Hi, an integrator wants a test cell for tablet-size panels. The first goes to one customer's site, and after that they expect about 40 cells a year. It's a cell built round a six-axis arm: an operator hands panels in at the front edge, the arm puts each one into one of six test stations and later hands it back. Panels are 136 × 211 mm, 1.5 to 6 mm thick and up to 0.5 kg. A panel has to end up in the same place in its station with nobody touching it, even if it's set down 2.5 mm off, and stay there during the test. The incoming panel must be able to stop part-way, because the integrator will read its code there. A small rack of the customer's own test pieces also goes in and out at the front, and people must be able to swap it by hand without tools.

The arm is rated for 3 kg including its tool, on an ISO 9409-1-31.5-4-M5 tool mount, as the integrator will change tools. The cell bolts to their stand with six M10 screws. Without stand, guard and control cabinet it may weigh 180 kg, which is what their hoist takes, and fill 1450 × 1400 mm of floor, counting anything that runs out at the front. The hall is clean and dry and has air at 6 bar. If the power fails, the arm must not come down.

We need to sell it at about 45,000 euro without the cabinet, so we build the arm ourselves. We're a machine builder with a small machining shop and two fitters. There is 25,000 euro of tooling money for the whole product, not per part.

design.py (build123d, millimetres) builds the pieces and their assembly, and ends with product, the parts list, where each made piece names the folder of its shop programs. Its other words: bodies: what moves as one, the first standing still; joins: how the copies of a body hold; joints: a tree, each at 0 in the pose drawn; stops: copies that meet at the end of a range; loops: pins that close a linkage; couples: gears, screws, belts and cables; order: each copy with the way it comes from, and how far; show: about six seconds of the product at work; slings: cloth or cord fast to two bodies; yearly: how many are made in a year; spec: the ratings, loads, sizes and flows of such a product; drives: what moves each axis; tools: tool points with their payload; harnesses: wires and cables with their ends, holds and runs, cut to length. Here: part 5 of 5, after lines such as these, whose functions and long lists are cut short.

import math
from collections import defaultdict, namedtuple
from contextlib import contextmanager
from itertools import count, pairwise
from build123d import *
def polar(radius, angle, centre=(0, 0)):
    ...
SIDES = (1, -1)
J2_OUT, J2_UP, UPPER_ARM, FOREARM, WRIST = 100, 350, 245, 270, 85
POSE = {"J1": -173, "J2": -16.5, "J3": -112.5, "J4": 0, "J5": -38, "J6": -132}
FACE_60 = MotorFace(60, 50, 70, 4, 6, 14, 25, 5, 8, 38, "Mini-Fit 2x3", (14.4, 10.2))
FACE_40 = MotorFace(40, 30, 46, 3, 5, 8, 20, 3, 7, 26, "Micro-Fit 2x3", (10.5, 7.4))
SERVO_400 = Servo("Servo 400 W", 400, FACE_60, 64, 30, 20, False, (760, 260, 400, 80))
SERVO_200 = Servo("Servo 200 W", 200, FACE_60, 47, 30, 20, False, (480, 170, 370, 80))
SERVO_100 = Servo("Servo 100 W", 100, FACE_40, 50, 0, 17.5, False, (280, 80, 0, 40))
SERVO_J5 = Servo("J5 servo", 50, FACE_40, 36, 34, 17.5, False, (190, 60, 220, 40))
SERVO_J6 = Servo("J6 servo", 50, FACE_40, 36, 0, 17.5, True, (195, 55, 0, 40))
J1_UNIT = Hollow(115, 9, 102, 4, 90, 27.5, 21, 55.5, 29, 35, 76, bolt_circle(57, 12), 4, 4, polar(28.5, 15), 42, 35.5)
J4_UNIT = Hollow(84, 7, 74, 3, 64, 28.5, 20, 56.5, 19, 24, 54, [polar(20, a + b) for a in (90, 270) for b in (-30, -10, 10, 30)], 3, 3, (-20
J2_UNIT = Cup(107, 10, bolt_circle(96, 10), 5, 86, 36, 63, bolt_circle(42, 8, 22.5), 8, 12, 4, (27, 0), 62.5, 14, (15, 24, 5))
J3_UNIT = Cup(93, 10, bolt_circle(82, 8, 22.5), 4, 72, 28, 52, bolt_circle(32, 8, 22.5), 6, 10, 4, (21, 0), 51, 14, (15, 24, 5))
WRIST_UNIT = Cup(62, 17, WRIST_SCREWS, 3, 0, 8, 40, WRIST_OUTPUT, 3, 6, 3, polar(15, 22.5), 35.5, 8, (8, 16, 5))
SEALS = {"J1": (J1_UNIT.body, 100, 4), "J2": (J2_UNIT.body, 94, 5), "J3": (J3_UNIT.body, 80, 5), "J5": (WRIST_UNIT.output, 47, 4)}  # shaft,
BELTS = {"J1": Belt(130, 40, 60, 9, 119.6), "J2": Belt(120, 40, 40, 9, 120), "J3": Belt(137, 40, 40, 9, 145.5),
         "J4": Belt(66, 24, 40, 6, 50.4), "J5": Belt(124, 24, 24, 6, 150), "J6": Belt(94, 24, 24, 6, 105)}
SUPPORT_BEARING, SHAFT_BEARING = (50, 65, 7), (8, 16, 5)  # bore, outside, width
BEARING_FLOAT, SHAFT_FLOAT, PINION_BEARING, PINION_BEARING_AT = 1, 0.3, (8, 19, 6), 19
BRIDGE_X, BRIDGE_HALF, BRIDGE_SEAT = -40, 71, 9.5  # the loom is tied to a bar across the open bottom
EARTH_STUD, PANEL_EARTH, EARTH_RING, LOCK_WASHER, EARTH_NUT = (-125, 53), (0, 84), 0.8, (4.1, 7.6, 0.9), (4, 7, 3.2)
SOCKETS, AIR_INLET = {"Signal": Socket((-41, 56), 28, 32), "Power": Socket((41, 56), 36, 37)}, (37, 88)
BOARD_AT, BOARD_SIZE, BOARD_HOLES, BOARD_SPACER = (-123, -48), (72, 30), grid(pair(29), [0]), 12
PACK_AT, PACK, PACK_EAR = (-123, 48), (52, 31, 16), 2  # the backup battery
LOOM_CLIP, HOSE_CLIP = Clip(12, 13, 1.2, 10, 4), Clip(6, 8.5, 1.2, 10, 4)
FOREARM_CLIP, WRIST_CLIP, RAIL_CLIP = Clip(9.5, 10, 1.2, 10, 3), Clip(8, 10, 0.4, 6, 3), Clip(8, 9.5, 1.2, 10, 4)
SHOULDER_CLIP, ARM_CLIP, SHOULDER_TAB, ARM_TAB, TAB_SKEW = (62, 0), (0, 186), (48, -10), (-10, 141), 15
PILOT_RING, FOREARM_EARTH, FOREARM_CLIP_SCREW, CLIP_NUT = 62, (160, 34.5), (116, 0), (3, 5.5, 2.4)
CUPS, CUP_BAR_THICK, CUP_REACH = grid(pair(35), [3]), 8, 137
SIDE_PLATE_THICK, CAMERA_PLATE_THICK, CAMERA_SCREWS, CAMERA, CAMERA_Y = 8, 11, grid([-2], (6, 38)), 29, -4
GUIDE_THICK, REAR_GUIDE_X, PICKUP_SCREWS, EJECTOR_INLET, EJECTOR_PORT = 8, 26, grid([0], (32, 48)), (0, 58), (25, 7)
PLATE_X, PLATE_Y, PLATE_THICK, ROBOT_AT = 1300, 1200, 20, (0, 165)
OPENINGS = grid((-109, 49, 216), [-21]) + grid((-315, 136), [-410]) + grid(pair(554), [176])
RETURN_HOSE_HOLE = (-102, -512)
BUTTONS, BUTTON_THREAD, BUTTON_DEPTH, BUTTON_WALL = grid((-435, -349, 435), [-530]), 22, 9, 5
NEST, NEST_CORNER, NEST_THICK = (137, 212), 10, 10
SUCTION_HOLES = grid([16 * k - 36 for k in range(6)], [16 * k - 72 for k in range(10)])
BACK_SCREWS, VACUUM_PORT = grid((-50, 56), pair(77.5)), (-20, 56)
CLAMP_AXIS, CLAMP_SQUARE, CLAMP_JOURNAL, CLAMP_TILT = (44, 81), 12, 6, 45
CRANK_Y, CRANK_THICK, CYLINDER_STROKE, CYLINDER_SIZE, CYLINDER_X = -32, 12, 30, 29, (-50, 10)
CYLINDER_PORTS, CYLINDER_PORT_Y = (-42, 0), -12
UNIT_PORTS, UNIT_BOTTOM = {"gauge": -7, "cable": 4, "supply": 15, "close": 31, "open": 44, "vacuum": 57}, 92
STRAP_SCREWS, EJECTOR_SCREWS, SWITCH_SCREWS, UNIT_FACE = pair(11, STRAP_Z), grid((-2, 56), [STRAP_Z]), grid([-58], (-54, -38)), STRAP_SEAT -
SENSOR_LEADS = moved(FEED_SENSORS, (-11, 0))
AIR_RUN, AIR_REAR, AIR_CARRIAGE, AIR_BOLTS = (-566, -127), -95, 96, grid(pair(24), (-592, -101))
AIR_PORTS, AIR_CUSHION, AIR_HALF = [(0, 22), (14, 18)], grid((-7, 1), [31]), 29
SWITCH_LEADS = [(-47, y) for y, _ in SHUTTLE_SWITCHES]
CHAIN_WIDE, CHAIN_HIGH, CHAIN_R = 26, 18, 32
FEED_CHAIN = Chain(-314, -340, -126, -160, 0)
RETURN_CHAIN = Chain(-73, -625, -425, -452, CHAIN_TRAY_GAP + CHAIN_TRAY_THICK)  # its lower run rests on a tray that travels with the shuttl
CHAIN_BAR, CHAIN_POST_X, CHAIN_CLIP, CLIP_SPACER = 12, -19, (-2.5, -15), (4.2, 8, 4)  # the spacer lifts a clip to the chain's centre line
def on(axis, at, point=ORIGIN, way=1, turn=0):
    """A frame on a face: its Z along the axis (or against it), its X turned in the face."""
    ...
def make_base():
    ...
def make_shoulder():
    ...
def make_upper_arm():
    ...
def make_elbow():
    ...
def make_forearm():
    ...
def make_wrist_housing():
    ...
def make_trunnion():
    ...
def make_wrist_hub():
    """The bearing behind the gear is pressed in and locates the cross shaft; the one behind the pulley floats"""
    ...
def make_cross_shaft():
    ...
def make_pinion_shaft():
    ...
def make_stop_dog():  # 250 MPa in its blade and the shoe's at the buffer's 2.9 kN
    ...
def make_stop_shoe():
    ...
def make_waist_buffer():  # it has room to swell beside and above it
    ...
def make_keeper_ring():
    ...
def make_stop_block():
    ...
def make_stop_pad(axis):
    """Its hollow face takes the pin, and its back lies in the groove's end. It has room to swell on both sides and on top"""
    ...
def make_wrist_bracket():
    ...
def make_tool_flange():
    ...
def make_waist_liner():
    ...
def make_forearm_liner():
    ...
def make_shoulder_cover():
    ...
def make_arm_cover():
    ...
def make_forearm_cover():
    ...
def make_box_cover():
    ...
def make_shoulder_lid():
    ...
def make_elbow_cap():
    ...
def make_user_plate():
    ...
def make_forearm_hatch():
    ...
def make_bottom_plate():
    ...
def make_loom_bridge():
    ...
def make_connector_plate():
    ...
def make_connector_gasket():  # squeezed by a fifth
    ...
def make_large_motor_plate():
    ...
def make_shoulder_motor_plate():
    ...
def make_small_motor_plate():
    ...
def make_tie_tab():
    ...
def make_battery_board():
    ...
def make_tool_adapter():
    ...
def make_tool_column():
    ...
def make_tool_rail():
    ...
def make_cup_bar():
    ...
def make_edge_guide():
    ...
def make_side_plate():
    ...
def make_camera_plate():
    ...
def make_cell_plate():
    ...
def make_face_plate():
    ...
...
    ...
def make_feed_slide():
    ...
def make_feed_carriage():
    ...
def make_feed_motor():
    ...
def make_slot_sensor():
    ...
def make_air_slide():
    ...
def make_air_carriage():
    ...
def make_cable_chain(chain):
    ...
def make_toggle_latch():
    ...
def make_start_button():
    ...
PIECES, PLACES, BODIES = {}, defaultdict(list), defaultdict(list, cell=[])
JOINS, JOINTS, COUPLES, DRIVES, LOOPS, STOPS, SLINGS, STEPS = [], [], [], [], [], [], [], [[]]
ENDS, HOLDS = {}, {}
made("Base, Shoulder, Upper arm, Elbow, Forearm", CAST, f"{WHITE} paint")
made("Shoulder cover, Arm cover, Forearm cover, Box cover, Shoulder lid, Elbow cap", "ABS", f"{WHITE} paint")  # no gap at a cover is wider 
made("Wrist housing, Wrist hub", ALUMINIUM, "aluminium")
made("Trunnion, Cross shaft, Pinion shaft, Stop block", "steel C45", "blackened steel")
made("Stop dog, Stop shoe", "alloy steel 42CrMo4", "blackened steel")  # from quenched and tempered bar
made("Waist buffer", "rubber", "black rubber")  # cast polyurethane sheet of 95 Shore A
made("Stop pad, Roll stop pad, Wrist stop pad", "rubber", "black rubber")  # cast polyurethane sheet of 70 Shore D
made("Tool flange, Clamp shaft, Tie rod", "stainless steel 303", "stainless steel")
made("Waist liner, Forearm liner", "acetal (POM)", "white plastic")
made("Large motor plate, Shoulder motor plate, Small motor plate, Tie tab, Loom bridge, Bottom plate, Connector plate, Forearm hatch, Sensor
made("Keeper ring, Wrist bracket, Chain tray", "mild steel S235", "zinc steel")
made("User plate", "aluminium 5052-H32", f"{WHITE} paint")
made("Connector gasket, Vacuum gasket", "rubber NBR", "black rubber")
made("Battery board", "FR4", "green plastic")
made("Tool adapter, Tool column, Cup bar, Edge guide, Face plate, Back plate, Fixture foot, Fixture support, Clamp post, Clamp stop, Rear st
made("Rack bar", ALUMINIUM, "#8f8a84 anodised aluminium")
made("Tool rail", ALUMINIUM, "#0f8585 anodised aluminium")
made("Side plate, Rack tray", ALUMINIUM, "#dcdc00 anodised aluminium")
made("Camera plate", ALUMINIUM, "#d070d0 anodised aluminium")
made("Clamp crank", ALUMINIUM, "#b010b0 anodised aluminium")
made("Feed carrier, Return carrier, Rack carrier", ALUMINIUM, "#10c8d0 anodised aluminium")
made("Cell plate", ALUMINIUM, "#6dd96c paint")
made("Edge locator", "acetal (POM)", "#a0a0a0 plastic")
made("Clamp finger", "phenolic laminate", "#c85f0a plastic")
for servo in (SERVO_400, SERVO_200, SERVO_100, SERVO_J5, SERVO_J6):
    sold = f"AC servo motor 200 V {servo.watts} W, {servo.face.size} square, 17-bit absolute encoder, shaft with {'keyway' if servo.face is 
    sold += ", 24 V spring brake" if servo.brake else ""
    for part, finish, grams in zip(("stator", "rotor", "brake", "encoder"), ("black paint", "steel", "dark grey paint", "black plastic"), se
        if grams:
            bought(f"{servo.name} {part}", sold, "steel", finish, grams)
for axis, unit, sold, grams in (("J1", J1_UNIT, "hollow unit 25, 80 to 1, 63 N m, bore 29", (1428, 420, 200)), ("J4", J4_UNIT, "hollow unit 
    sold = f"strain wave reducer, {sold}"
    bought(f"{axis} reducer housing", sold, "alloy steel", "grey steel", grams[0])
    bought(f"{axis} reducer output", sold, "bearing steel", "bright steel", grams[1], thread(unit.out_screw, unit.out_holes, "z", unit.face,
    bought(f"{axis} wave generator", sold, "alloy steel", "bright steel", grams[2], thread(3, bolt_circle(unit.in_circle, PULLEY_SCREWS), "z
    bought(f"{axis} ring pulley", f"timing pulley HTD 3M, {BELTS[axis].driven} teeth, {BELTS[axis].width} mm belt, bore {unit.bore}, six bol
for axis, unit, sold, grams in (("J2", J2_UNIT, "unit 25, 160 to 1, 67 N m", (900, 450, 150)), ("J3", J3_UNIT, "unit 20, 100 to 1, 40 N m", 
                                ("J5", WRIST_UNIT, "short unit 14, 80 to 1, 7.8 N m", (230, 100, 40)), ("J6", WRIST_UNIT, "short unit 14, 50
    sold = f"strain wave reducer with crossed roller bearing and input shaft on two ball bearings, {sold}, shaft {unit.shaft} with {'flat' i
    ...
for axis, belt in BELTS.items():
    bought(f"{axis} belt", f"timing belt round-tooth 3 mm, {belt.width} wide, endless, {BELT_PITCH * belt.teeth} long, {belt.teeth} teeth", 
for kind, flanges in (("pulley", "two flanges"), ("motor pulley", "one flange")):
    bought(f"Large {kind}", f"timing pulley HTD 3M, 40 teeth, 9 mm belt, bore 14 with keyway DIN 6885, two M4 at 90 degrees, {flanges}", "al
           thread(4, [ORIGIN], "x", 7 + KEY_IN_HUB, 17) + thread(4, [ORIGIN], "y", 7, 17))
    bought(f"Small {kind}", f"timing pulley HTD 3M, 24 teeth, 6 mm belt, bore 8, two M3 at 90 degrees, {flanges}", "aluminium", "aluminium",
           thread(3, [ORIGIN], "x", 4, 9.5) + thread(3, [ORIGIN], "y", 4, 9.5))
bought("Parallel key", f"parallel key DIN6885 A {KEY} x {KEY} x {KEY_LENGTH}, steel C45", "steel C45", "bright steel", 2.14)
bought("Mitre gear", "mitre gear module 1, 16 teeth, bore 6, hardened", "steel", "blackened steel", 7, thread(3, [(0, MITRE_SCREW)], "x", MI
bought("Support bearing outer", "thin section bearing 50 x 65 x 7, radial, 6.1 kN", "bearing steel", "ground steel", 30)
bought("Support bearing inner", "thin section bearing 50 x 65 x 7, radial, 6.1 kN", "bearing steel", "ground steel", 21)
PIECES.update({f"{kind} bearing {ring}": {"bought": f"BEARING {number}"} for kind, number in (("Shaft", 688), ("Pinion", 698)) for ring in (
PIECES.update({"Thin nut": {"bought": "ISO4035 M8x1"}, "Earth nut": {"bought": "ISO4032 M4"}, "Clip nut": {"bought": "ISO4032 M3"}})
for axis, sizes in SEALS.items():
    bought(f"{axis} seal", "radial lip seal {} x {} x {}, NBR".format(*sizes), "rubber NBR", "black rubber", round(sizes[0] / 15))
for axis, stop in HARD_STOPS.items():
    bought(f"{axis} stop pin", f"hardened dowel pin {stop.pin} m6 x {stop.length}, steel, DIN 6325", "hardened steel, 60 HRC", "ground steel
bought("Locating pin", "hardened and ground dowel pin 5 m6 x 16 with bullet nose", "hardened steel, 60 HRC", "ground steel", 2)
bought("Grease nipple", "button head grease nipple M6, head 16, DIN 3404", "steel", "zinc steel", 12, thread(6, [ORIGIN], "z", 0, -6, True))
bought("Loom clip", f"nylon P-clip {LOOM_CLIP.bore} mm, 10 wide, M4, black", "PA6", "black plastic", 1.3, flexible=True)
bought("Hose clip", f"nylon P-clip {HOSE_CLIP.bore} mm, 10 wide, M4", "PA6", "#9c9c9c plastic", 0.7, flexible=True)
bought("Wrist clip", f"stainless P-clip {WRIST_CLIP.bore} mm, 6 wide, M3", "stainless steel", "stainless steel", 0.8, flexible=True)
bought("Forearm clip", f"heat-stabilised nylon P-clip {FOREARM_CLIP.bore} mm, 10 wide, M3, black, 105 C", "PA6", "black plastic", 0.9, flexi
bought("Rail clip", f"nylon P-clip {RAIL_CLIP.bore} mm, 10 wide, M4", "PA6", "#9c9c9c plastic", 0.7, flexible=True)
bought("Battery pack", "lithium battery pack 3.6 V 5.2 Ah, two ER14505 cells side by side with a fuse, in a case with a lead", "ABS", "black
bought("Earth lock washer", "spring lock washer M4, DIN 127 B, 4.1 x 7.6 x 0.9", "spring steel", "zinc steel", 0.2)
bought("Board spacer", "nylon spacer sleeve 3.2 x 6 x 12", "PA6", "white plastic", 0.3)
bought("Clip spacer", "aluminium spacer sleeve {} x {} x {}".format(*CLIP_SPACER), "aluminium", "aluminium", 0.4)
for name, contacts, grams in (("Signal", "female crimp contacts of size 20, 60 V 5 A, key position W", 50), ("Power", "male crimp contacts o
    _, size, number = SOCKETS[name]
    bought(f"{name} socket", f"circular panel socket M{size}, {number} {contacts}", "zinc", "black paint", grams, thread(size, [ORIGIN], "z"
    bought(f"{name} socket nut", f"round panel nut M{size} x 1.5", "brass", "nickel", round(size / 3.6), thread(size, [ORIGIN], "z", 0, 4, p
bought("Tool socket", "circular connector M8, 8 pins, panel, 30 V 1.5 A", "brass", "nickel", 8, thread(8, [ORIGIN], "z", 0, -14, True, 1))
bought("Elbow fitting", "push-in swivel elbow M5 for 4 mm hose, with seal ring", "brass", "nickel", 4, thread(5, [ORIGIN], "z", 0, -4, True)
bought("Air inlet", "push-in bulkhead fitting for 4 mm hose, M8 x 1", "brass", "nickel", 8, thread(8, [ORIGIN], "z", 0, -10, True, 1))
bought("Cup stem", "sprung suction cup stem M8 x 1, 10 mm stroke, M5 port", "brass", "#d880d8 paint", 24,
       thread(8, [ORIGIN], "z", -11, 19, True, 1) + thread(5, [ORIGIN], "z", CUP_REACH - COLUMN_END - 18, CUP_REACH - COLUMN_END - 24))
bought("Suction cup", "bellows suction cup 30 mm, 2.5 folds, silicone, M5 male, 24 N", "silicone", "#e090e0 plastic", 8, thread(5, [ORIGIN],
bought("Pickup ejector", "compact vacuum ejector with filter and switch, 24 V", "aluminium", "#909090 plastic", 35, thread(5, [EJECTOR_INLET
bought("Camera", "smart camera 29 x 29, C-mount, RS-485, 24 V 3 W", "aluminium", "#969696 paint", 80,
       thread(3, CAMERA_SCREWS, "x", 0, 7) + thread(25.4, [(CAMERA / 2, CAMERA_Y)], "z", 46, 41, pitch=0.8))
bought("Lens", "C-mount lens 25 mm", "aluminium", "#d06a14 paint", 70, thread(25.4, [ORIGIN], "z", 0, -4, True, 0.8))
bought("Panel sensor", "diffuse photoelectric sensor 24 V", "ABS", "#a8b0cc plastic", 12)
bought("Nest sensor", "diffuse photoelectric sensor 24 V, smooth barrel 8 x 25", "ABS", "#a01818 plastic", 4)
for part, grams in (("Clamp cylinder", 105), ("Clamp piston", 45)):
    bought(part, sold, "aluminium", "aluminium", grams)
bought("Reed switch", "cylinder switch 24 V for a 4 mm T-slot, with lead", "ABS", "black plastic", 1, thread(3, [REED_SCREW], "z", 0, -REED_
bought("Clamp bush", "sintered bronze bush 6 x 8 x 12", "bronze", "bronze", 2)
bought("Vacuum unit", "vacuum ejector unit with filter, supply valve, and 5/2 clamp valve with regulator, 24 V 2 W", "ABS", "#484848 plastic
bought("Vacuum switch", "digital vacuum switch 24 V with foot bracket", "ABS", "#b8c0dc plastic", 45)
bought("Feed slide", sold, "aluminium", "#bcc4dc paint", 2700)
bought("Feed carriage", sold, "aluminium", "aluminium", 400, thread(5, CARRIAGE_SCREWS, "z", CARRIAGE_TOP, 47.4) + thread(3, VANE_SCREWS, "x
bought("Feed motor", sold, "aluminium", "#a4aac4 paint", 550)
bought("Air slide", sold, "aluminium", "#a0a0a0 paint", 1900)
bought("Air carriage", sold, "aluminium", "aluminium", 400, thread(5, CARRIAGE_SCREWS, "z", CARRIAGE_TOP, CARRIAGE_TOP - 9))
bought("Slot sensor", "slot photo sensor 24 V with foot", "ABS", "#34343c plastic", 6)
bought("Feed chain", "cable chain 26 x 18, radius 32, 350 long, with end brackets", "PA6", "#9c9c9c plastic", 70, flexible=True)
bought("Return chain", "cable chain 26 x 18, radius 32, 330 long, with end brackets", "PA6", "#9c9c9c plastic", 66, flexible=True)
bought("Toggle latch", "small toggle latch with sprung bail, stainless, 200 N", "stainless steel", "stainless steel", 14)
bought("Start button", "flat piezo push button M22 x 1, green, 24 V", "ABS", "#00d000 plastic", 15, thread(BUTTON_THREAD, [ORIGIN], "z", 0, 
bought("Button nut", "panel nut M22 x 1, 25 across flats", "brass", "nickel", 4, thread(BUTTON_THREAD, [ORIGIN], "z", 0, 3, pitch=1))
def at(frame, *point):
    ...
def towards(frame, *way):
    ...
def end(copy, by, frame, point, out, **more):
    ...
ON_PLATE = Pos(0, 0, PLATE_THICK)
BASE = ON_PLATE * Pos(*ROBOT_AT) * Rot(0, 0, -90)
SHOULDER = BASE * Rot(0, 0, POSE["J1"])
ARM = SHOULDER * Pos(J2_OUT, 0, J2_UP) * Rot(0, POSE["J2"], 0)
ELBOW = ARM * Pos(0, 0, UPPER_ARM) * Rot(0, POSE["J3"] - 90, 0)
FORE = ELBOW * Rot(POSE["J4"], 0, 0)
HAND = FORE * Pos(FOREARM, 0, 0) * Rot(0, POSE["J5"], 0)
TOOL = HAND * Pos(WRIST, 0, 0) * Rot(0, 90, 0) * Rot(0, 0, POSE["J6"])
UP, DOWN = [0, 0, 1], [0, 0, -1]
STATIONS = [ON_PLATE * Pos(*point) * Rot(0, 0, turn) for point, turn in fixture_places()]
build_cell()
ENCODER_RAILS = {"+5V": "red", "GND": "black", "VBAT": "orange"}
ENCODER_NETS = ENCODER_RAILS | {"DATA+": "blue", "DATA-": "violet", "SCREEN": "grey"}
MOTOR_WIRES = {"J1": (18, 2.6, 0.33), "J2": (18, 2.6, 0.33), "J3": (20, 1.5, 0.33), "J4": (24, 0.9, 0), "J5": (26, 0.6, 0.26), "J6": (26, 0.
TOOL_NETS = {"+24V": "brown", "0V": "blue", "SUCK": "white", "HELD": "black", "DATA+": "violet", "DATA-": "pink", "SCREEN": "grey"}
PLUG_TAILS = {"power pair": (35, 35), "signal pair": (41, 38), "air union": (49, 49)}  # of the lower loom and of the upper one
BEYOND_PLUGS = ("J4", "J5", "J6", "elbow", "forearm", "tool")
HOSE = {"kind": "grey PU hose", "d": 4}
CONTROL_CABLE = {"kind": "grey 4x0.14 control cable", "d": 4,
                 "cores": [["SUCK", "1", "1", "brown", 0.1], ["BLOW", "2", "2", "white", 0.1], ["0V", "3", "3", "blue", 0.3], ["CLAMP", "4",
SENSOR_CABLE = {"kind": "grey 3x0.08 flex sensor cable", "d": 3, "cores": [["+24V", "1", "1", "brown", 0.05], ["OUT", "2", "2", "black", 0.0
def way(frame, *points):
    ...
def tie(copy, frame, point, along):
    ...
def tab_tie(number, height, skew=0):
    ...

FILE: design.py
def power_wires():
    """Net, far end, kind and amps of each wire on the power socket."""
    for axis, (gauge, amps, brake) in MOTOR_WIRES.items():
        cores = [(net, f"AWG{gauge} PTFE 600 V {colour}", load) for net, colour, load in (("U", "red", amps), ("V", "white", amps), ("W", "black", amps), ("PE", "green-yellow", 0))]
        cores += [(net, f"AWG{min(gauge + 6, 26)} PTFE 600 V yellow", brake) for net in ("BRAKE+", "BRAKE-") if brake]
        yield from ((f"{axis}_{net}", f"{axis} power.{pin}", kind, load) for pin, (net, kind, load) in enumerate(cores, 1))
    yield from (("PE", f"{piece} earth.1", "AWG18 PTFE 600 V green-yellow", 0) for piece in ("base", "plate", "elbow", "forearm"))


def signal_cables():
    """Far end, kind and cores (net, colour, amps) of each screened cable. Its last core is the screen's drain wire."""
    for axis in MOTOR_WIRES:
        yield (f"{axis} encoder", {"kind": "6x0.08 screened thin-wall PTFE robot cable", "d": 3},
               [(net, colour, 0.075) if net in ENCODER_RAILS else (f"{axis}_{net}", colour, 0.02) for net, colour in ENCODER_NETS.items()])
    yield "tool strip", {"kind": "7x0.08 screened thin-wall PTFE robot cable", "d": 3.2}, [(net, colour, 0.4 if pin < 2 else 0.1) for pin, (net, colour) in enumerate(TOOL_NETS.items())]


def arm_looms():
    """The wires and cables of the lower loom and of the upper one."""
    lower, upper = ({"wires": [], "cables": [{**HOSE, "from": a, "to": b}]} for a, b in (("air in", "air union"), ("air union", "air out")))
    pins = defaultdict(lambda: count(1))

    def pin(plug):
        return f"{plug}.{next(pins[plug])}"

    lower["wires"] += [[net, pin("signal"), pin("inlet"), f"AWG26 PTFE 600 V {colour}", 0.45] for net, colour in (("VIN", "red"), ("GND", "black"))]
    for net, far, kind, amps in power_wires():
        if far.startswith(BEYOND_PLUGS):
            upper["wires"].append([net, joint := pin("power pair"), far, kind, amps])
            far = joint
        lower["wires"].append([net, pin("power"), far, kind, amps])
    for far, kind, cores in signal_cables():
        stops = ["signal" if far == "tool strip" else "strip", *["signal pair"] * far.startswith(BEYOND_PLUGS), far]
        numbers = {stop: [str(next(pins[stop])) for _ in cores] for stop in stops}
        for loom, (a, b) in zip((lower, upper), pairwise(stops)):
            loom["cables"].append({**kind, "from": a, "to": b, "cores": [[net, i, k, *rest] for (net, *rest), i, k in zip(cores, numbers[a], numbers[b])]})
        lower["wires"] += [[net, f"strip.{number}", pin("outlet" if net in ENCODER_RAILS else "signal"), f"AWG28 PTFE 600 V {colour}", amps]
                           for (net, colour, amps), number in zip(cores, numbers.get("strip", ()))]
    upper["wires"] += [[net, f"tool strip.{k}", f"tool.{k}", f"AWG28 PTFE 600 V {colour}", 0.4 if k < 3 else 0.1] for k, (net, colour) in enumerate(TOOL_NETS.items(), 1)]
    return lower, upper


def plug_pairs(out, mate):
    places = {"power pair": ("Micro-Fit 2x8", 0, -93), "signal pair": ("DF11 2x13", 0, -104), "air union": ("fitting", 21, -91)}
    return {name: {"by": by, "body": "upper arm", "at": at(ARM, x, y, 145), "out": towards(ARM, 0, 0, out), "row": towards(ARM, 1, 0, 0), "mates": f"{mate}.{name}"}
            for name, (by, x, y) in places.items()}


def lower_loom():
    ends = {name: plug for name, plug in ENDS.items() if name.startswith(("J1", "J2", "J3", "base", "plate"))} | plug_pairs(-1, "Upper loom")
    ends |= {"inlet": {"board": "Battery board-1", "ref": "J1"}, "outlet": {"board": "Battery board-1", "ref": "J2"},
             "air in": end("Air inlet-1", "fitting", PLACES["Air inlet"][0], (0, 0, -10), DOWN), "strip": {"by": "strip", "at": at(BASE, -78, -38, 28), "along": towards(BASE, -0.6, -0.6, 0.5)}}
    for name, amps, keyed in (("Signal", 5, "the smaller shell, with female contacts"), ("Power", 13, "the larger shell, with male contacts")):
        socket = f"{name} socket"
        ends[name.lower()] = end(f"{socket}-1", f"M23 {SOCKETS[name].contacts}", PLACES[socket][0], (0, 0, -12), DOWN, drawn=f"{socket}-1", keyed=keyed, fitted_in_place=True, amps=amps)
    holds = {"base tie": tie("Loom bridge-1", BASE, (BRIDGE_X, 0, BRIDGE_SEAT + 8), (1, 0, 0)), "shoulder tie": tab_tie(1, 10.5, TAB_SKEW), "cheek clip": HOLDS["cheek clip"],
             "arm tie": tab_tie(2, 9.7, -TAB_SKEW)}
    runs = [{"via": ["power", 205, *way(BASE, (-130, 47, 66), (-95, 48, 56), (-78, 30, 24)), "base tie"], "cover": "braid"},
            ["air in", 215, *way(BASE, (-120, 46, 92), (-84, 44, 62), (-72, 20, 26)), "base tie"],
            ["strip", 60, "base tie"], ["J1 power", 100, *way(BASE, (-58, 6, 30), (-34, 22, 26), (-24, 10, 19)), "base tie"],
            ["J1 encoder", 128, *way(BASE, (-62, 22, 17), (-36, 37, 17), (-17, 19, 17)), "base tie"],
            {"via": ["signal", 150, *way(BASE, (-135, -48, 70), (-105, -50, 66)), "strip"], "cover": "twisted"},
            {"via": ["outlet", 230, *way(BASE, (-148, -40, 155), (-155, -25, 142), (-156, -22, 108), (-152, -44, 92), (-112, -46, 80)), "strip"], "cover": "braid"},
            ["base earth", 185, *way(BASE, (-148, 37, 125), (-156, 24, 120), (-156, 16, 96), (-156, 8, 66), (-150, 36, 44)), "power"],
            ["plate earth", 70, *way(BASE, (-160, 4, 58), (-154, 26, 48)), "power"],
            ["inlet", 200, *way(BASE, (-140, -32, 156), (-154, -12, 142), (-156, -10, 100), (-156, -10, 60), (-150, -36, 44)), "signal"],
            # the lines lie greased in a slack braid, and a coil under the liner winds and unwinds with the waist
            {"via": ["base tie", 535, *way(BASE, (8, 0, 22), (40, -26, 32), (8, -54, 44), (-36, -32, 54), (-42, 10, 64), (-16, 26, 80), (0, 6, 104), (0, 0, 125), (0, 0, 200)),
                     *way(SHOULDER, (-4, -14, 228), (-16, -50, 254), (-14, -82, 261)), "shoulder tie", 53, "cheek clip",
                     270, *way(SHOULDER, (82, -106, 336), (99, -86, 350)), *way(ARM, (0, -50, 2), (0, -26, 30), (0, -36, 68), (0, -74, 80)), "arm tie"], "cover": "braid"},
            *(["arm tie", tail, name] for name, (tail, _) in PLUG_TAILS.items())]
    runs += [["J2 power", 135, *way(SHOULDER, (-50, -28, 266), (-24, -52, 264), (-14, -82, 261)), "shoulder tie"],
             ["J2 encoder", 165, *way(SHOULDER, (-50, -22, 270), (-36, -38, 250), (-21, -58, 252), (-18, -84, 260)), "shoulder tie"],
             ["J3 power", 130, *way(ARM, (9, -18, 44), (8, -40, 64), (6, -74, 80)), "arm tie"],
             ["J3 encoder", 190, *way(ARM, (-12, -22, 46), (-12, -41, 62), (-10, -55, 74), (-6, -76, 81)), "arm tie"]]
    return {"name": "Lower loom", "after": "User plate-1", "ends": ends, "holds": holds, "runs": runs, **arm_looms()[0]}


def upper_loom():
    ends = {name: plug | {"after": "@tool flange"} for name, plug in ENDS.items() if name.startswith(("J5", "J6"))} | plug_pairs(1, "Lower loom")
    ends |= {name: ENDS[name] for name in ("J4 power", "J4 encoder", "elbow earth", "forearm earth")}
    ends |= {"air out": ENDS["forearm air"], "tool strip": {"by": "strip", "body": "forearm", "at": at(FORE, 131, 9, 26.5), "along": towards(FORE, 1, -0.15, -0.1)},
             "tool": end("Tool socket-1", "M8 8", PLACES["Tool socket"][0], (0, 0, -14), DOWN, drawn="Tool socket-1", fitted_in_place=True)}
    holds = {"arm clip": HOLDS["arm clip"], "elbow tie": tab_tie(3, -6), "forearm clip": HOLDS["forearm clip"]}
    runs = [*([name, tail, "arm clip"] for name, (_, tail) in PLUG_TAILS.items()),
            # a coil behind the liner winds and unwinds with the forearm's roll, and the lines leave the liner in one easy bend
            {"via": ["arm clip", 221, *way(ARM, (0, -101, 220), (0, -80, 245)), *way(ELBOW, (-2, -52, 4), (-18, -34, 22), (-44, -29, 28)), "elbow tie",
                     385, *way(ELBOW, (-70, -10, -25), (-80, 22, -26), (-82, 42, 4), (-80, 16, 33), (-62, -10, 16), (-36, -6, 2), (-12, 0, 0), (66, 0, 0)),
                     *way(FORE, (92, 5, 14)), "forearm clip"], "cover": "braid"},
            ["elbow earth", 36, *way(ELBOW, (-66, -37, -14)), "elbow tie"], ["forearm clip", 72, *way(FORE, (140, 14, 24), (152, 28, 14)), "forearm earth"],
            ["forearm clip", 41, "air out"], ["forearm clip", 15.1, "tool strip"], ["tool strip", 28, "tool"]]
    runs += [["J4 power", 54, "elbow tie"], ["J4 encoder", 69, *way(ELBOW, (-74, -40, -42), (-70, -36, -24)), "elbow tie"],
             ["J5 power", 135, *way(FORE, (80, -34, 8), (100, -20, 26), (126, -18, 25), (135, -4, 25)), "forearm clip"],
             ["J5 encoder", 156, *way(FORE, (77, -28, 12), (98, -14, 27), (124, -25, 26), (141, -7, 26)), "forearm clip"],
             ["forearm clip", 76, *way(FORE, (140, 16, 23), (152, 29, 10), (160, 33, 0)), "J6 power"],
             ["forearm clip", 82, *way(FORE, (138, 18, 24), (148, 34, 19), (160, 36, 9)), "J6 encoder"]]
    return {"name": "Upper loom", "after": ENDS["forearm earth"]["on"], "ends": ends, "holds": holds, "runs": runs, **arm_looms()[1]}


def battery_lead():
    ends = {"pack": end("Battery pack-1", "lead", PLACES["Battery pack"][0], (-20, -PACK[1] / 2, 8), (0, -1, 0.6)), "plug": {"board": "Battery board-1", "ref": "BT1"}}
    return {"name": "Battery lead", "after": "Battery pack-1", "ends": ends, "runs": [{"via": ["pack", 95, *way(BASE, (-146, 10, 153), (-134, -30, 157)), "plug"], "cover": "twisted"}],
            "wires": [[net, f"pack.{pin}", f"plug.{pin}", f"AWG26 {colour}", 0.001] for pin, net, colour in ((1, "CELL", "red"), (2, "GND", "black"))]}


def line(name, kind, start, finish, *between, holds=None):
    """A harness of one hose or ready-made cable."""
    return {"name": name, "ends": {"a": start, "b": finish}, "holds": holds or {}, "runs": [["a", *between, "b"]], "cables": [{**kind, "from": "a", "to": "b"}]}


def under_plate(frame, x, y, z=4):
    """Where a line leaves for the PLC or the valves in the stand."""
    return {"by": "open", "at": at(frame, x, y, z - PLATE_THICK), "out": UP}


def tool_harnesses():
    ejector, camera, sensor, socket = (PLACES[piece][0] for piece in ("Pickup ejector", "Camera", "Panel sensor", "Tool socket"))
    ends = {"plug": end("Tool socket-1", "M8 8", socket, (0, 0, 11), UP, exit=towards(FORE, 0.6, 0.8, 0)), "air": ENDS["tool air"], "ejector air": ENDS["ejector air"],
            "ejector": end("Pickup ejector-1", "lead", ejector, (0, 40, 14), UP), "camera": end("Camera-1", "lead", camera, (CAMERA / 2, CAMERA_Y, -4), DOWN),
            "sensor": end("Panel sensor-1", "lead", sensor, (8, 0, 6), (1, 0, 0))}
    users = {"+24V": ("ejector.1", "camera.1", "sensor.1"), "0V": ("ejector.2", "camera.2", "sensor.2"), "SUCK": ["ejector.3"], "HELD": ["ejector.4"]}
    wires = [[net, a, b, f"AWG28 PTFE {TOOL_NETS[net]}", 0.4 if pin < 3 else 0.1] for pin, net in enumerate(users, 1) for a, b in pairwise([f"plug.{pin}", *users[net]])]
    data = {"kind": "3x0.08 screened twisted robot cable", "d": 2.2, "from": "plug", "to": "camera",
            "cores": [[net, str(pin), str(pin - 1), colour, 0.02] for pin, (net, colour) in enumerate(TOOL_NETS.items(), 1) if net not in users]}
    wires.append(["TRIGGER", "sensor.3", "camera.3", "AWG28 PTFE green", 0.01])
    holds = {"tie": tab_tie(4, 6.6, -20), "wrist clip": HOLDS["wrist clip"], "rail clip": HOLDS["rail clip"]}
    # one service loop for J5 and one for J6. The second stands out beside the flange, above the rails, and is just long enough to lie round it at the ends of the range
    loop = [(*polar(radius, angle), z) for radius, angle, z in ((58, 180, -13), (78, 135, -10), (84, 90, -12), (76, 45, -20), (60, 10, -14))]
    runs = [["plug", 68, "tie"], ["air", 22, "tie"],
            {"via": ["tie", 242, *way(FORE, (215, 100, 60), (255, 100, 85)), *way(HAND, (68, 50, 40)), "wrist clip", 298, *way(TOOL, *loop), "rail clip"], "cover": "grey spiral"},
            ["rail clip", 72, *way(TOOL, (48, 13, 44)), "ejector air"], ["rail clip", 90, *way(TOOL, (48, 16, 38), (20, 31, 38)), "ejector"],
            ["rail clip", 135, *way(TOOL, (57, 16, 42), (70, 24, 20), (84, 12, -16)), "camera"], ["rail clip", 85, *way(TOOL, (56, 14, 50), (62, 24, 74)), "sensor"]]
    loom = {"name": "Gripper", "after": "@cups", "ends": ends, "holds": holds, "runs": runs, "wires": wires, "cables": [{**HOSE, "from": "air", "to": "ejector air"}, data]}
    return [loom] + [line(f"Cup hose {number}", HOSE, end("Pickup ejector-1", "fitting", ejector, (6.5 * side, *EJECTOR_PORT), (side, 0, 0)),
                          end(f"Cup stem-{number}", "fitting", stem, (0, 0, -22), DOWN), 52) for number, side, stem in zip(count(1), SIDES, PLACES["Cup stem"])]


def sensor_cable(start, finish, number=0):
    return {**SENSOR_CABLE, "from": start, "to": finish,
            "cores": [[f"{net}_{number + 1}", pin, str(3 * number + int(pin)), *rest] for net, pin, _, *rest in SENSOR_CABLE["cores"]]}


def fixture_sensors(number, frame):
    ends = {name: ENDS[f"clamp {number} switch {k}"] for k, name in enumerate(("open", "shut"), 1)}
    ends |= {"vacuum": end(f"Vacuum switch-{number}", "JST PH 3", frame, (-72, -30, 17), (0, 1, 0), row=[1, 0, 0]), "panel": ENDS[f"face {number} sensor"]}
    cables = [sensor_cable(name, "down", k) for k, name in enumerate(ends)]
    runs = [["open", 75, *way(frame, (-20, -12, 46)), "join"], ["shut", 80, *way(frame, (-2, -14, 48), (-4, 0, 38), (4, -6, 23)), "join"], ["vacuum", 115, *way(frame, (-58, -8, 14), (0, -10, 15)), "join"],
            ["panel", 200, *way(frame, (-68, 21, 130), (-50, 14, 70), (-16, 4, 36)), "join"], ["join", 50, "down"]]
    return {"name": f"Fixture {number} sensors", "ends": ends | {"down": under_plate(frame, 44, -13)}, "holds": {"join": {"at": at(frame, 22, -13, 20), "along": towards(frame, 1, 0, 0)}},
            "runs": runs, "cables": cables}


def fixture_harnesses(number, frame):
    unit = {name: end(f"Vacuum unit-{number}", "M8 4" if name == "cable" else "fitting", frame, (UNIT_FACE - 8, y, UNIT_BOTTOM), DOWN) for name, y in UNIT_PORTS.items()}
    rear, front = (end(f"Clamp cylinder-{number}", "fitting", frame, (x, CYLINDER_PORT_Y, ROD_Z), (0, 1, 0)) for x in CYLINDER_PORTS)
    gauge = end(f"Vacuum switch-{number}", "fitting", frame, (-84, -30, 36), (0, 1, 0))
    return [fixture_sensors(number, frame)] + [line(f"Fixture {number} {name}", *rest) for name, *rest in (
        ("supply", HOSE, unit["supply"], under_plate(frame, 52, -5), 218, *way(frame, (-70, 8, 50), (-20, 0, 40), (30, -4, 32))),
        ("cable", CONTROL_CABLE, unit["cable"], under_plate(frame, 58, -13), 200, *way(frame, (-70, -2, 38), (-20, -8, 42), (36, -12, 36))),
        ("close", HOSE, unit["close"], rear, 115, *way(frame, (-72, 28, 50), (-46, 12, 27))),
        ("open", HOSE, unit["open"], front, 160, *way(frame, (-66, 42, 46), (-14, 26, 26))),
        ("vacuum", HOSE, unit["vacuum"], ENDS[f"face {number}"], 105, *way(frame, (-70, 57, 66), (-42, 56, 82))),
        ("gauge", HOSE, unit["gauge"], gauge, 70))]


def nest_harness(name, chain, hole, way_out, from_port, from_sensor, to_hole, turn=()):
    """The vacuum hose and the sensor's cable of a shuttle nest. Between their two clips they are as long as the chain's centre line."""
    moving, fixed = (dict(HOLDS[f"{name} {run}"], along=[0, 1, 0]) for run in (("upper", "lower") if chain is FEED_CHAIN else ("lower", "upper")))
    holds, first = {"moving": moving, "fixed": fixed} | ({"bar": HOLDS[f"{name} bar"]} if turn else {}), "bar" if turn else "moving"
    in_chain = round(2 * chain.bend - moving["at"][1] - fixed["at"][1] + math.pi * CHAIN_R, 1)
    ends = {"port": ENDS[f"{name} nest"] | {"after": f"@back plate of {name} nest"}, "sensor": ENDS[f"{name} nest sensor"], "down": under_plate(ON_PLATE, *hole)}
    runs = [["port", from_port, *way(ON_PLATE, *way_out), first], ["sensor", from_sensor, *way(ON_PLATE, *way_out[2:]), first], *[["bar", *turn, "moving"]] * bool(turn),
            {"via": ["moving", in_chain, "fixed"], "chain": True}, ["fixed", *to_hole, "down"]]
    return {"name": f"Lines of the {name} nest", "ends": ends, "holds": holds, "runs": runs, "cables": [{**HOSE, "from": "port", "to": "down"}, sensor_cable("sensor", "down")]}


def shuttle_harnesses():
    motor = PLACES["Feed motor"][0]
    lines = [line("Feed power", {"kind": "grey 4x0.3 servo power cable", "d": 5, "amps": 0.9}, end("Feed motor-1", "lead", motor, (0, 62, 62), UP), under_plate(ON_PLATE, -109, -29), 200, [-148, -36, 120]),
             line("Feed encoder", {"kind": "grey 4x0.14 screened encoder cable", "d": 4, "amps": 0.1}, end("Feed motor-1", "lead", motor, (0, 110, 78), UP), under_plate(ON_PLATE, -109, -13), 215, [-148, -4, 135]),
             nest_harness("feed", FEED_CHAIN, OPENINGS[3], [(-244, -172, 52), (-262, -200, 48), (-296, -226, 50), (-310, -208, 66)], 168, 128, [52]),
             nest_harness("return", RETURN_CHAIN, RETURN_HOSE_HOLE, [(-26, -466, 52), (-36, -500, 46), (-40, -560, 24)], 165, 118, [144, *way(ON_PLATE, (-72, -500, 76), (-98, -520, 54))],
                          [100, *way(ON_PLATE, (-44, -624, 17), (-60, -638, 14), (-76, -626, 12))])]
    for piece, points, depth, length in (("Slot sensor", SENSOR_LEADS, 0, 16.5), ("Start button", BUTTONS, BUTTON_DEPTH, 7.5)):
        lines += [line(f"{piece} {number}", SENSOR_CABLE, end(f"{piece}-{number}", "JST SH 3", ON_PLATE, (*point, -depth), DOWN, row=[1, 0, 0]), under_plate(ON_PLATE, *point, 1), length)
                  for number, point in enumerate(points, 1)]
    for number, frame, (x, y) in zip(count(1), PLACES["Air slide"], OPENINGS[1:]):
        lines += [line(f"Air slide {number} {name}", HOSE, end(f"Air slide-{number}", "fitting", frame, (across, AIR_REAR, z), (0, 1, 0)), under_plate(ON_PLATE, x + across - 7, y - 8), 95)
                  for name, (across, z) in zip(("out", "in"), AIR_PORTS)]
        lines += [line(f"Air slide {number} switch {k}", SENSOR_CABLE, ENDS[f"Air slide-{number} switch {k}"], under_plate(frame, *hole, 1), 46) for k, hole in enumerate(SWITCH_LEADS, 1)]
    return lines


HARNESSES = [lower_loom(), upper_loom(), battery_lead(), *tool_harnesses(), *shuttle_harnesses(), *(harness for station in enumerate(STATIONS, 1) for harness in fixture_harnesses(*station))]

# The work cycle: a panel goes from the feed nest to a fixture, slides down under the open fingers, is clamped and tested, and leaves on the return nest.
# The two far fixtures take it from the front. The four near ones take it over their top edge, along the face, which keeps J3 below 130.
WORK_THICK, FAR_FIXTURES = 1.5, (1, 4)
LAID, ABOVE_FINGERS = (-CUPS[0][1], 2 * NEST_THICK + WORK_THICK), (-48, 30)  # the cups' place: down the face, and off its back
BEFORE_FACE, OVER_TOP_EDGE = (-48, 80), (-170, 50)


def joint_angles(tool):
    """The six angles that put the flange on a frame, with the elbow up and the lesser roll of the forearm."""
    x, y, z = (BASE.inverse() * tool * Pos(0, 0, -WRIST)).position
    out, up = math.hypot(x, y) - J2_OUT, z - J2_UP
    fold = math.acos((out ** 2 + up ** 2 - UPPER_ARM ** 2 - FOREARM ** 2) / (2 * UPPER_ARM * FOREARM))
    lean = math.atan2(out, up) - math.atan2(FOREARM * math.sin(fold), UPPER_ARM + FOREARM * math.cos(fold))
    j1, j2, j3 = (math.degrees(angle) for angle in (math.atan2(y, x), lean, fold))
    wrist = (BASE * Rot(0, 0, j1) * Rot(0, j2 + j3 - 90, 0)).inverse() * tool
    ahead, aside, above = towards(wrist)
    j4, j5 = math.degrees(math.atan(-aside / above)), math.copysign(math.degrees(math.acos(ahead)), -above)
    cos, sin, _ = towards((Rot(j4, 0, 0) * Rot(0, j5 + 90, 0)).inverse() * wrist, 1, 0, 0)
    return j1, j2, j3, j4, j5, math.degrees(math.atan2(sin, cos))


def fixture_poses(number, station):
    places = {"before": BEFORE_FACE if number in FAR_FIXTURES else OVER_TOP_EDGE, "above": ABOVE_FINGERS, "on": LAID}
    return {f"{name} fixture {number}": joint_angles(station * ON_SLOPE * on("z", z + CUP_REACH, (x, 0), -1, 90)) for name, (x, z) in places.items()}


TAUGHT = {"parked": POSE.values(), "upright": (-100, 0, 0, 0, 0, -60), "over feed": (-26, 34.4, 99.2, 0, 46.4, -26), "feed": (-26, 44.8, 98.5, 0, 36.7, -26),
          "raised": (-26, 10, 95, 0, 30, -60),  # every move to or from a fixture passes here, over the tops of the others
          "over return": (4.5, 18.8, 124.3, 0, 36.9, 4.5), "return": (4.5, 33.2, 123.5, 0, 23.3, 4.5)}
for place in enumerate(STATIONS, 1):
    TAUGHT |= fixture_poses(*place)


def go(point, seconds, **others):
    return {"move": {axis: round(angle - POSE[axis], 1) for axis, angle in zip(POSE, TAUGHT[point])} | others, "seconds": seconds}


def visit(number, stroke):
    """In to a fixture and out again; the clamp shuts once the cups have let the panel go, and opens once they hold it."""
    before, above, laid = (f"{name} fixture {number}" for name in ("before", "above", "on"))
    clamp, leave = go(above if stroke else laid, 0.5, **{f"piston {number}": stroke}), go(above, 0.2)
    return [go("raised", 0.4), go(before, 0.4), go(above, 0.2), go(laid, 0.2), *((leave, clamp) if stroke else (clamp, leave)), go(before, 0.2)]


SHOW = [go("upright", 0.7, rack=-280, **{"piston 1": CYLINDER_STROKE}), go("over feed", 0.9, **{"return": 343}), go("feed", 0.2), go("over feed", 0.2),
        *visit(3, CYLINDER_STROKE), *visit(1, 0), go("raised", 0.3), go("over return", 0.3), go("return", 0.2), go("over return", 0.2),
        go("upright", 0.9, **{"return": 0, "feed": -310}), go("parked", 0.7, rack=0, feed=0)]


def copies(piece, shape):
    return [place * shape for place in PLACES[piece]]


if __name__ == "__main__":
    assembly = Compound(children=[
        *copies("Cell plate", make_cell_plate()),  # Cell plate
        *copies("Dowel 6x24", make_dowel(6, 24)),  # Dowel 6x24
        *copies("Start button", make_start_button()),  # Start button
        *copies("Button nut", make_nut(BUTTON_THREAD, 25, 3)),  # Button nut
        *copies("Feed slide", make_feed_slide()),  # Feed slide
        *copies("Feed carriage", make_feed_carriage()),  # Feed carriage
        *copies("Feed motor", make_feed_motor()),  # Feed motor
        *copies("Sensor vane", make_sensor_vane()),  # Sensor vane
        *copies("Slot sensor", make_slot_sensor()),  # Slot sensor
        *copies("Feed carrier", make_feed_carrier()),  # Feed carrier
        *copies("Feed chain", make_cable_chain(FEED_CHAIN)),  # Feed chain
        *copies("Hose clip", make_clip(*HOSE_CLIP)),  # Hose clip
        *copies("Clip spacer", make_ring(*CLIP_SPACER)),  # Clip spacer
        *copies("Back plate", make_back_plate()),  # Back plate
        *copies("Elbow fitting", make_elbow_fitting()),  # Elbow fitting
        *copies("Edge locator", make_edge_locator()),  # Edge locator
        *copies("Nest sensor", make_nest_sensor()),  # Nest sensor
        *copies("Vacuum gasket", make_vacuum_gasket()),  # Vacuum gasket
        *copies("Face plate", make_face_plate()),  # Face plate
        *copies("Bar post", make_bar_post()),  # Bar post
        *copies("Rack bar", make_rack_bar()),  # Rack bar
        *copies("Sub plate", make_sub_plate()),  # Sub plate
        *copies("Air slide", make_air_slide()),  # Air slide
        *copies("Air carriage", make_air_carriage()),  # Air carriage
        *copies("Return carrier", make_return_carrier()),  # Return carrier
        *copies("Chain bar", make_chain_bar()),  # Chain bar
        *copies("Chain tray", make_chain_tray()),  # Chain tray
        *copies("Chain post", make_chain_post()),  # Chain post
        *copies("Return chain", make_cable_chain(RETURN_CHAIN)),  # Return chain
        *copies("Rack carrier", make_rack_carrier()),  # Rack carrier
        *copies("Locating pin", make_locating_pin()),  # Locating pin
        *copies("Rack tray", make_rack_tray()),  # Rack tray
        *copies("Toggle latch", make_toggle_latch()),  # Toggle latch
        *copies("Fixture foot", make_fixture_foot()),  # Fixture foot
        *copies("Fixture support", make_fixture_support()),  # Fixture support
        *copies("Clamp stop", make_clamp_stop()),  # Clamp stop
        *copies("Clamp cylinder", make_clamp_cylinder()),  # Clamp cylinder
        *copies("Clamp piston", make_clamp_piston()),  # Clamp piston
        *copies("Reed switch", make_reed_switch()),  # Reed switch
        *copies("Vacuum switch", make_vacuum_switch()),  # Vacuum switch
        *copies("Rear strap", make_rear_strap()),  # Rear strap

        *copies("Vacuum unit", make_vacuum_unit()),  # Vacuum unit
        *copies("Clamp shaft", make_clamp_shaft()),  # Clamp shaft
        *copies("Clamp crank", make_clamp_crank()),  # Clamp crank
        *copies("Clamp finger", make_clamp_finger()),  # Clamp finger
        *copies("Tie rod", make_tie_rod()),  # Tie rod
        *copies("Clamp post", make_clamp_post()),  # Clamp post
        *copies("Clamp bush", make_ring(CLAMP_JOURNAL, CLAMP_JOURNAL + 2, 12)),  # Clamp bush
        *copies("Base", make_base()),  # Base
        *copies("Stop shoe", make_stop_shoe()),  # Stop shoe
        *copies("Waist buffer", make_waist_buffer()),  # Waist buffer
        *copies("Keeper ring", make_keeper_ring()),  # Keeper ring
        *copies("Stop dog", make_stop_dog()),  # Stop dog
        *copies("Dowel 4x10", make_dowel(4, 10)),  # Dowel 4x10
        *copies("J1 reducer housing", make_hollow_housing(J1_UNIT)),  # J1 reducer housing
        *copies("J1 reducer output", make_hollow_output(J1_UNIT)),  # J1 reducer output
        *copies("J1 wave generator", make_hollow_input(J1_UNIT)),  # J1 wave generator
        *copies("J1 ring pulley", make_ring_pulley(BELTS["J1"], J1_UNIT)),  # J1 ring pulley
        *copies("Servo 400 W stator", make_servo_stator(SERVO_400)),  # Servo 400 W stator
        *copies("Servo 400 W rotor", make_servo_rotor(SERVO_400)),  # Servo 400 W rotor
        *copies("Servo 400 W brake", make_servo_brake(SERVO_400)),  # Servo 400 W brake
        *copies("Servo 400 W encoder", make_servo_encoder(SERVO_400)),  # Servo 400 W encoder
        *copies("Large motor plate", make_large_motor_plate()),  # Large motor plate
        *copies("Shoulder motor plate", make_shoulder_motor_plate()),  # Shoulder motor plate
        *copies("Large motor pulley", make_pulley(BELTS["J2"].motor, BELTS["J2"].width, FACE_60, [-1])),  # Large motor pulley
        *copies("Large pulley", make_pulley(BELTS["J2"].motor, BELTS["J2"].width, FACE_60)),  # Large pulley
        *copies("Parallel key", make_parallel_key()),  # Parallel key
        *copies("J1 belt", make_belt(BELTS["J1"])),  # J1 belt
        *copies("Bottom plate", make_bottom_plate()),  # Bottom plate
        *copies("Board spacer", make_ring(3.2, 6, BOARD_SPACER)),  # Board spacer
        *copies("Battery pack", make_battery_pack()),  # Battery pack
        *copies("Loom bridge", make_loom_bridge()),  # Loom bridge
        *copies("Battery board", make_battery_board()),  # Battery board
        *copies("Earth lock washer", make_ring(*LOCK_WASHER)),  # Earth lock washer
        *copies("Earth nut", make_nut(*EARTH_NUT)),  # Earth nut
        *copies("Connector gasket", make_connector_gasket()),  # Connector gasket
        *copies("Connector plate", make_connector_plate()),  # Connector plate
        *copies("Signal socket", make_base_socket(SOCKETS["Signal"].thread)),  # Signal socket
        *copies("Signal socket nut", make_socket_nut(SOCKETS["Signal"].thread)),  # Signal socket nut
        *copies("Power socket", make_base_socket(SOCKETS["Power"].thread)),  # Power socket
        *copies("Power socket nut", make_socket_nut(SOCKETS["Power"].thread)),  # Power socket nut
        *copies("Air inlet", make_bulkhead(10)),  # Air inlet
        *copies("Thin nut", make_nut(8, 13, 4)),  # Thin nut
        *copies("Shoulder", make_shoulder()),  # Shoulder
        *copies("J1 seal", make_lip_seal(*SEALS["J1"])),  # J1 seal
        *copies("Waist liner", make_waist_liner()),  # Waist liner
        *copies("Shoulder lid", make_shoulder_lid()),  # Shoulder lid
        *copies("Upper arm", make_upper_arm()),  # Upper arm
        *copies("Support bearing outer", make_outer_ring(*SUPPORT_BEARING)),  # Support bearing outer
        *copies("Support bearing inner", make_inner_ring(*SUPPORT_BEARING)),  # Support bearing inner
        *copies("J2 seal", make_lip_seal(*SEALS["J2"])),  # J2 seal
        *copies("Stop pad", make_stop_pad("J2")),  # Stop pad
        *copies("J2 stop pin", make_stop_pin("J2")),  # J2 stop pin
        *copies("J2 reducer housing", make_cup_housing(J2_UNIT)),  # J2 reducer housing
        *copies("J2 reducer output", make_cup_output(J2_UNIT)),  # J2 reducer output
        *copies("J2 wave generator", make_wave_generator(J2_UNIT)),  # J2 wave generator
        *copies("J2 input bearing", make_input_bearing(J2_UNIT)),  # J2 input bearing
        *copies("Trunnion", make_trunnion()),  # Trunnion
        *copies("J2 belt", make_belt(BELTS["J2"])),  # J2 belt
        *copies("Tie tab", make_tie_tab()),  # Tie tab
        *copies("Loom clip", make_clip(*LOOM_CLIP)),  # Loom clip
        *copies("Forearm clip", make_clip(*FOREARM_CLIP)),  # Forearm clip
        *copies("Clip nut", make_nut(*CLIP_NUT)),  # Clip nut
        *copies("Elbow", make_elbow()),  # Elbow
        *copies("J3 seal", make_lip_seal(*SEALS["J3"])),  # J3 seal
        *copies("J3 stop pin", make_stop_pin("J3")),  # J3 stop pin
        *copies("J3 reducer housing", make_cup_housing(J3_UNIT)),  # J3 reducer housing
        *copies("J3 reducer output", make_cup_output(J3_UNIT)),  # J3 reducer output
        *copies("J3 wave generator", make_wave_generator(J3_UNIT)),  # J3 wave generator
        *copies("J3 input bearing", make_input_bearing(J3_UNIT)),  # J3 input bearing
        *copies("Servo 200 W stator", make_servo_stator(SERVO_200)),  # Servo 200 W stator
        *copies("Servo 200 W rotor", make_servo_rotor(SERVO_200)),  # Servo 200 W rotor
        *copies("Servo 200 W brake", make_servo_brake(SERVO_200)),  # Servo 200 W brake
        *copies("Servo 200 W encoder", make_servo_encoder(SERVO_200)),  # Servo 200 W encoder
        *copies("J3 belt", make_belt(BELTS["J3"])),  # J3 belt
        *copies("J4 reducer housing", make_hollow_housing(J4_UNIT)),  # J4 reducer housing
        *copies("J4 reducer output", make_hollow_output(J4_UNIT)),  # J4 reducer output
        *copies("J4 wave generator", make_hollow_input(J4_UNIT)),  # J4 wave generator
        *copies("J4 ring pulley", make_ring_pulley(BELTS["J4"], J4_UNIT)),  # J4 ring pulley
        *copies("Servo 100 W stator", make_servo_stator(SERVO_100)),  # Servo 100 W stator
        *copies("Servo 100 W rotor", make_servo_rotor(SERVO_100)),  # Servo 100 W rotor
        *copies("Servo 100 W encoder", make_servo_encoder(SERVO_100)),  # Servo 100 W encoder
        *copies("Small motor plate", make_small_motor_plate()),  # Small motor plate
        *copies("Small motor pulley", make_pulley(BELTS["J5"].motor, BELTS["J5"].width, FACE_40, [-1])),  # Small motor pulley
        *copies("Small pulley", make_pulley(BELTS["J5"].motor, BELTS["J5"].width, FACE_40)),  # Small pulley
        *copies("J4 belt", make_belt(BELTS["J4"])),  # J4 belt
        *copies("User plate", make_user_plate()),  # User plate
        *copies("Forearm", make_forearm()),  # Forearm
        *copies("Forearm liner", make_forearm_liner()),  # Forearm liner
        *copies("Tool socket", make_bulkhead(14)),  # Tool socket
        *copies("Forearm hatch", make_forearm_hatch()),  # Forearm hatch
        *copies("J5 seal", make_lip_seal(*SEALS["J5"])),  # J5 seal
        *copies("Wrist housing", make_wrist_housing()),  # Wrist housing
        *copies("Stop block", make_stop_block()),  # Stop block
        *copies("Roll stop pad", make_stop_pad("J4")),  # Roll stop pad
        *copies("Wrist stop pad", make_stop_pad("J5")),  # Wrist stop pad
        *copies("Grease nipple", make_grease_nipple()),  # Grease nipple
        *copies("J4 stop pin", make_stop_pin("J4")),  # J4 stop pin
        *copies("J5 stop pin", make_stop_pin("J5")),  # J5 stop pin
        *copies("Dowel 3x8", make_dowel(3, 8)),  # Dowel 3x8
        *copies("J5 reducer housing", make_cup_housing(WRIST_UNIT)),  # J5 reducer housing
        *copies("J5 reducer output", make_cup_output(WRIST_UNIT)),  # J5 reducer output
        *copies("J5 wave generator", make_wave_generator(WRIST_UNIT)),  # J5 wave generator
        *copies("J5 input bearing", make_input_bearing(WRIST_UNIT)),  # J5 input bearing
        *copies("J6 reducer housing", make_cup_housing(WRIST_UNIT)),  # J6 reducer housing
        *copies("J6 reducer output", make_cup_output(WRIST_UNIT)),  # J6 reducer output
        *copies("J6 wave generator", make_wave_generator(WRIST_UNIT)),  # J6 wave generator
        *copies("Pinion shaft", make_pinion_shaft()),  # Pinion shaft
        *copies("J6 input bearing", make_input_bearing(WRIST_UNIT)),  # J6 input bearing
        *copies("Mitre gear", make_mitre_gear()),  # Mitre gear
        *copies("Wrist bracket", make_wrist_bracket()),  # Wrist bracket
        *copies("Wrist clip", make_clip(*WRIST_CLIP)),  # Wrist clip
        *copies("Rail clip", make_clip(*RAIL_CLIP)),  # Rail clip
        *copies("Wrist hub", make_wrist_hub()),  # Wrist hub
        *copies("Shaft bearing outer", make_outer_ring(*SHAFT_BEARING)),  # Shaft bearing outer
        *copies("Shaft bearing inner", make_inner_ring(*SHAFT_BEARING)),  # Shaft bearing inner
        *copies("Pinion bearing outer", make_outer_ring(*PINION_BEARING)),  # Pinion bearing outer
        *copies("Pinion bearing inner", make_inner_ring(*PINION_BEARING)),  # Pinion bearing inner
        *copies("Cross shaft", make_cross_shaft()),  # Cross shaft
        *copies("J6 servo stator", make_servo_stator(SERVO_J6)),  # J6 servo stator
        *copies("J6 servo rotor", make_servo_rotor(SERVO_J6)),  # J6 servo rotor
        *copies("J6 servo encoder", make_servo_encoder(SERVO_J6)),  # J6 servo encoder
        *copies("J6 belt", make_belt(BELTS["J6"])),  # J6 belt
        *copies("J5 servo stator", make_servo_stator(SERVO_J5)),  # J5 servo stator
        *copies("J5 servo rotor", make_servo_rotor(SERVO_J5)),  # J5 servo rotor
        *copies("J5 servo brake", make_servo_brake(SERVO_J5)),  # J5 servo brake
        *copies("J5 servo encoder", make_servo_encoder(SERVO_J5)),  # J5 servo encoder
        *copies("J5 belt", make_belt(BELTS["J5"])),  # J5 belt
        *copies("Tool flange", make_tool_flange()),  # Tool flange
        *copies("Box cover", make_box_cover()),  # Box cover
        *copies("Shoulder cover", make_shoulder_cover()),  # Shoulder cover
        *copies("Arm cover", make_arm_cover()),  # Arm cover
        *copies("Forearm cover", make_forearm_cover()),  # Forearm cover
        *copies("Elbow cap", make_elbow_cap()),  # Elbow cap
        *copies("Tool column", make_tool_column()),  # Tool column
        *copies("Tool adapter", make_tool_adapter()),  # Tool adapter
        *copies("Dowel 5x12", make_dowel(5, 12)),  # Dowel 5x12
        *copies("Side plate", make_side_plate()),  # Side plate
        *copies("Tool rail", make_tool_rail()),  # Tool rail
        *copies("Camera plate", make_camera_plate()),  # Camera plate
        *copies("Camera", make_camera()),  # Camera
        *copies("Lens", make_lens()),  # Lens
        *copies("Panel sensor", make_panel_sensor()),  # Panel sensor
        *copies("Edge guide", make_edge_guide()),  # Edge guide
        *copies("Pickup ejector", make_pickup_ejector()),  # Pickup ejector
        *copies("Cup bar", make_cup_bar()),  # Cup bar
        *copies("Cup stem", make_cup_stem()),  # Cup stem
        *copies("Suction cup", make_suction_cup()),  # Suction cup
        *copies("Button screw M3x4", make_button_screw(3, 4)),  # Button screw M3x4
        *copies("Button screw M3x6", make_button_screw(3, 6)),  # Button screw M3x6
        *copies("Button screw M3x8", make_button_screw(3, 8)),  # Button screw M3x8
        *copies("Button screw M3x12", make_button_screw(3, 12)),  # Button screw M3x12
        *copies("Button screw M3x16", make_button_screw(3, 16)),  # Button screw M3x16
        *copies("Button screw M3x25", make_button_screw(3, 25)),  # Button screw M3x25
        *copies("Button screw M4x5", make_button_screw(4, 5)),  # Button screw M4x5
        *copies("Button screw M4x8", make_button_screw(4, 8)),  # Button screw M4x8
        *copies("Button screw M4x10", make_button_screw(4, 10)),  # Button screw M4x10
        *copies("Button screw M4x12", make_button_screw(4, 12)),  # Button screw M4x12
        *copies("Cap screw M3x5", make_cap_screw(3, 5)),  # Cap screw M3x5
        *copies("Cap screw M3x8", make_cap_screw(3, 8)),  # Cap screw M3x8
        *copies("Cap screw M3x10", make_cap_screw(3, 10)),  # Cap screw M3x10
        *copies("Cap screw M3x12", make_cap_screw(3, 12)),  # Cap screw M3x12
        *copies("Cap screw M3x14", make_cap_screw(3, 14)),  # Cap screw M3x14
        *copies("Cap screw M3x16", make_cap_screw(3, 16)),  # Cap screw M3x16
        *copies("Cap screw M3x20", make_cap_screw(3, 20)),  # Cap screw M3x20
        *copies("Cap screw M3x22", make_cap_screw(3, 22)),  # Cap screw M3x22
        *copies("Cap screw M3x25", make_cap_screw(3, 25)),  # Cap screw M3x25
        *copies("Cap screw M3x30", make_cap_screw(3, 30)),  # Cap screw M3x30
        *copies("Cap screw M3x35", make_cap_screw(3, 35)),  # Cap screw M3x35
        *copies("Cap screw M4x10", make_cap_screw(4, 10)),  # Cap screw M4x10
        *copies("Cap screw M4x12", make_cap_screw(4, 12)),  # Cap screw M4x12
        *copies("Cap screw M4x16", make_cap_screw(4, 16)),  # Cap screw M4x16
        *copies("Cap screw M4x18", make_cap_screw(4, 18)),  # Cap screw M4x18
        *copies("Cap screw M4x20", make_cap_screw(4, 20)),  # Cap screw M4x20
        *copies("Cap screw M4x35", make_cap_screw(4, 35)),  # Cap screw M4x35
        *copies("Cap screw M5x8", make_cap_screw(5, 8)),  # Cap screw M5x8
        *copies("Cap screw M5x10", make_cap_screw(5, 10)),  # Cap screw M5x10
        *copies("Cap screw M5x12", make_cap_screw(5, 12)),  # Cap screw M5x12
        *copies("Cap screw M5x16", make_cap_screw(5, 16)),  # Cap screw M5x16
        *copies("Cap screw M5x20", make_cap_screw(5, 20)),  # Cap screw M5x20
        *copies("Cap screw M5x30", make_cap_screw(5, 30)),  # Cap screw M5x30
        *copies("Cap screw M6x16", make_cap_screw(6, 16)),  # Cap screw M6x16
        *copies("Cap screw M8x20", make_cap_screw(8, 20)),  # Cap screw M8x20
        *copies("Cap screw M8x35", make_cap_screw(8, 35)),  # Cap screw M8x35
        *copies("Set screw M3x4", make_set_screw(3, 4)),  # Set screw M3x4
        *copies("Set screw M4x6", make_set_screw(4, 6)),  # Set screw M4x6
    ])

product = {
    "name": "Six-axis panel-handling cell",
    "yearly": 40,
    "pieces": PIECES,
    "bodies": BODIES,
    "joins": JOINS,
    "joints": JOINTS,
    "couples": COUPLES,
    "loops": LOOPS,
    "stops": STOPS,  # the arm's hard stops lie just beyond its ranges, which the controller keeps
    "slings": SLINGS,
    "drives": DRIVES,
    "tools": [{"on": "Tool flange-1", "at": at(TOOL), "payload_kg": 3}],
    "harnesses": HARNESSES,
    "order": STEPS[0],
    "show": SHOW,
    "spec": {"grams": 160000,  # an estimate: 37 kg of arm, with plate, fixtures, shuttles and gripper
             # a vacuum of 0.8 bar, so the air runs from "out" to "in"
             "flows": [{"of": "air", "bar": 0.8, "in": at(PLACES["Back plate"][2], *VACUUM_PORT, 6), "out": at(PLACES["Face plate"][2], *SUCTION_HOLES[0], NEST_THICK - 1), "bore": 1.5}]},
}
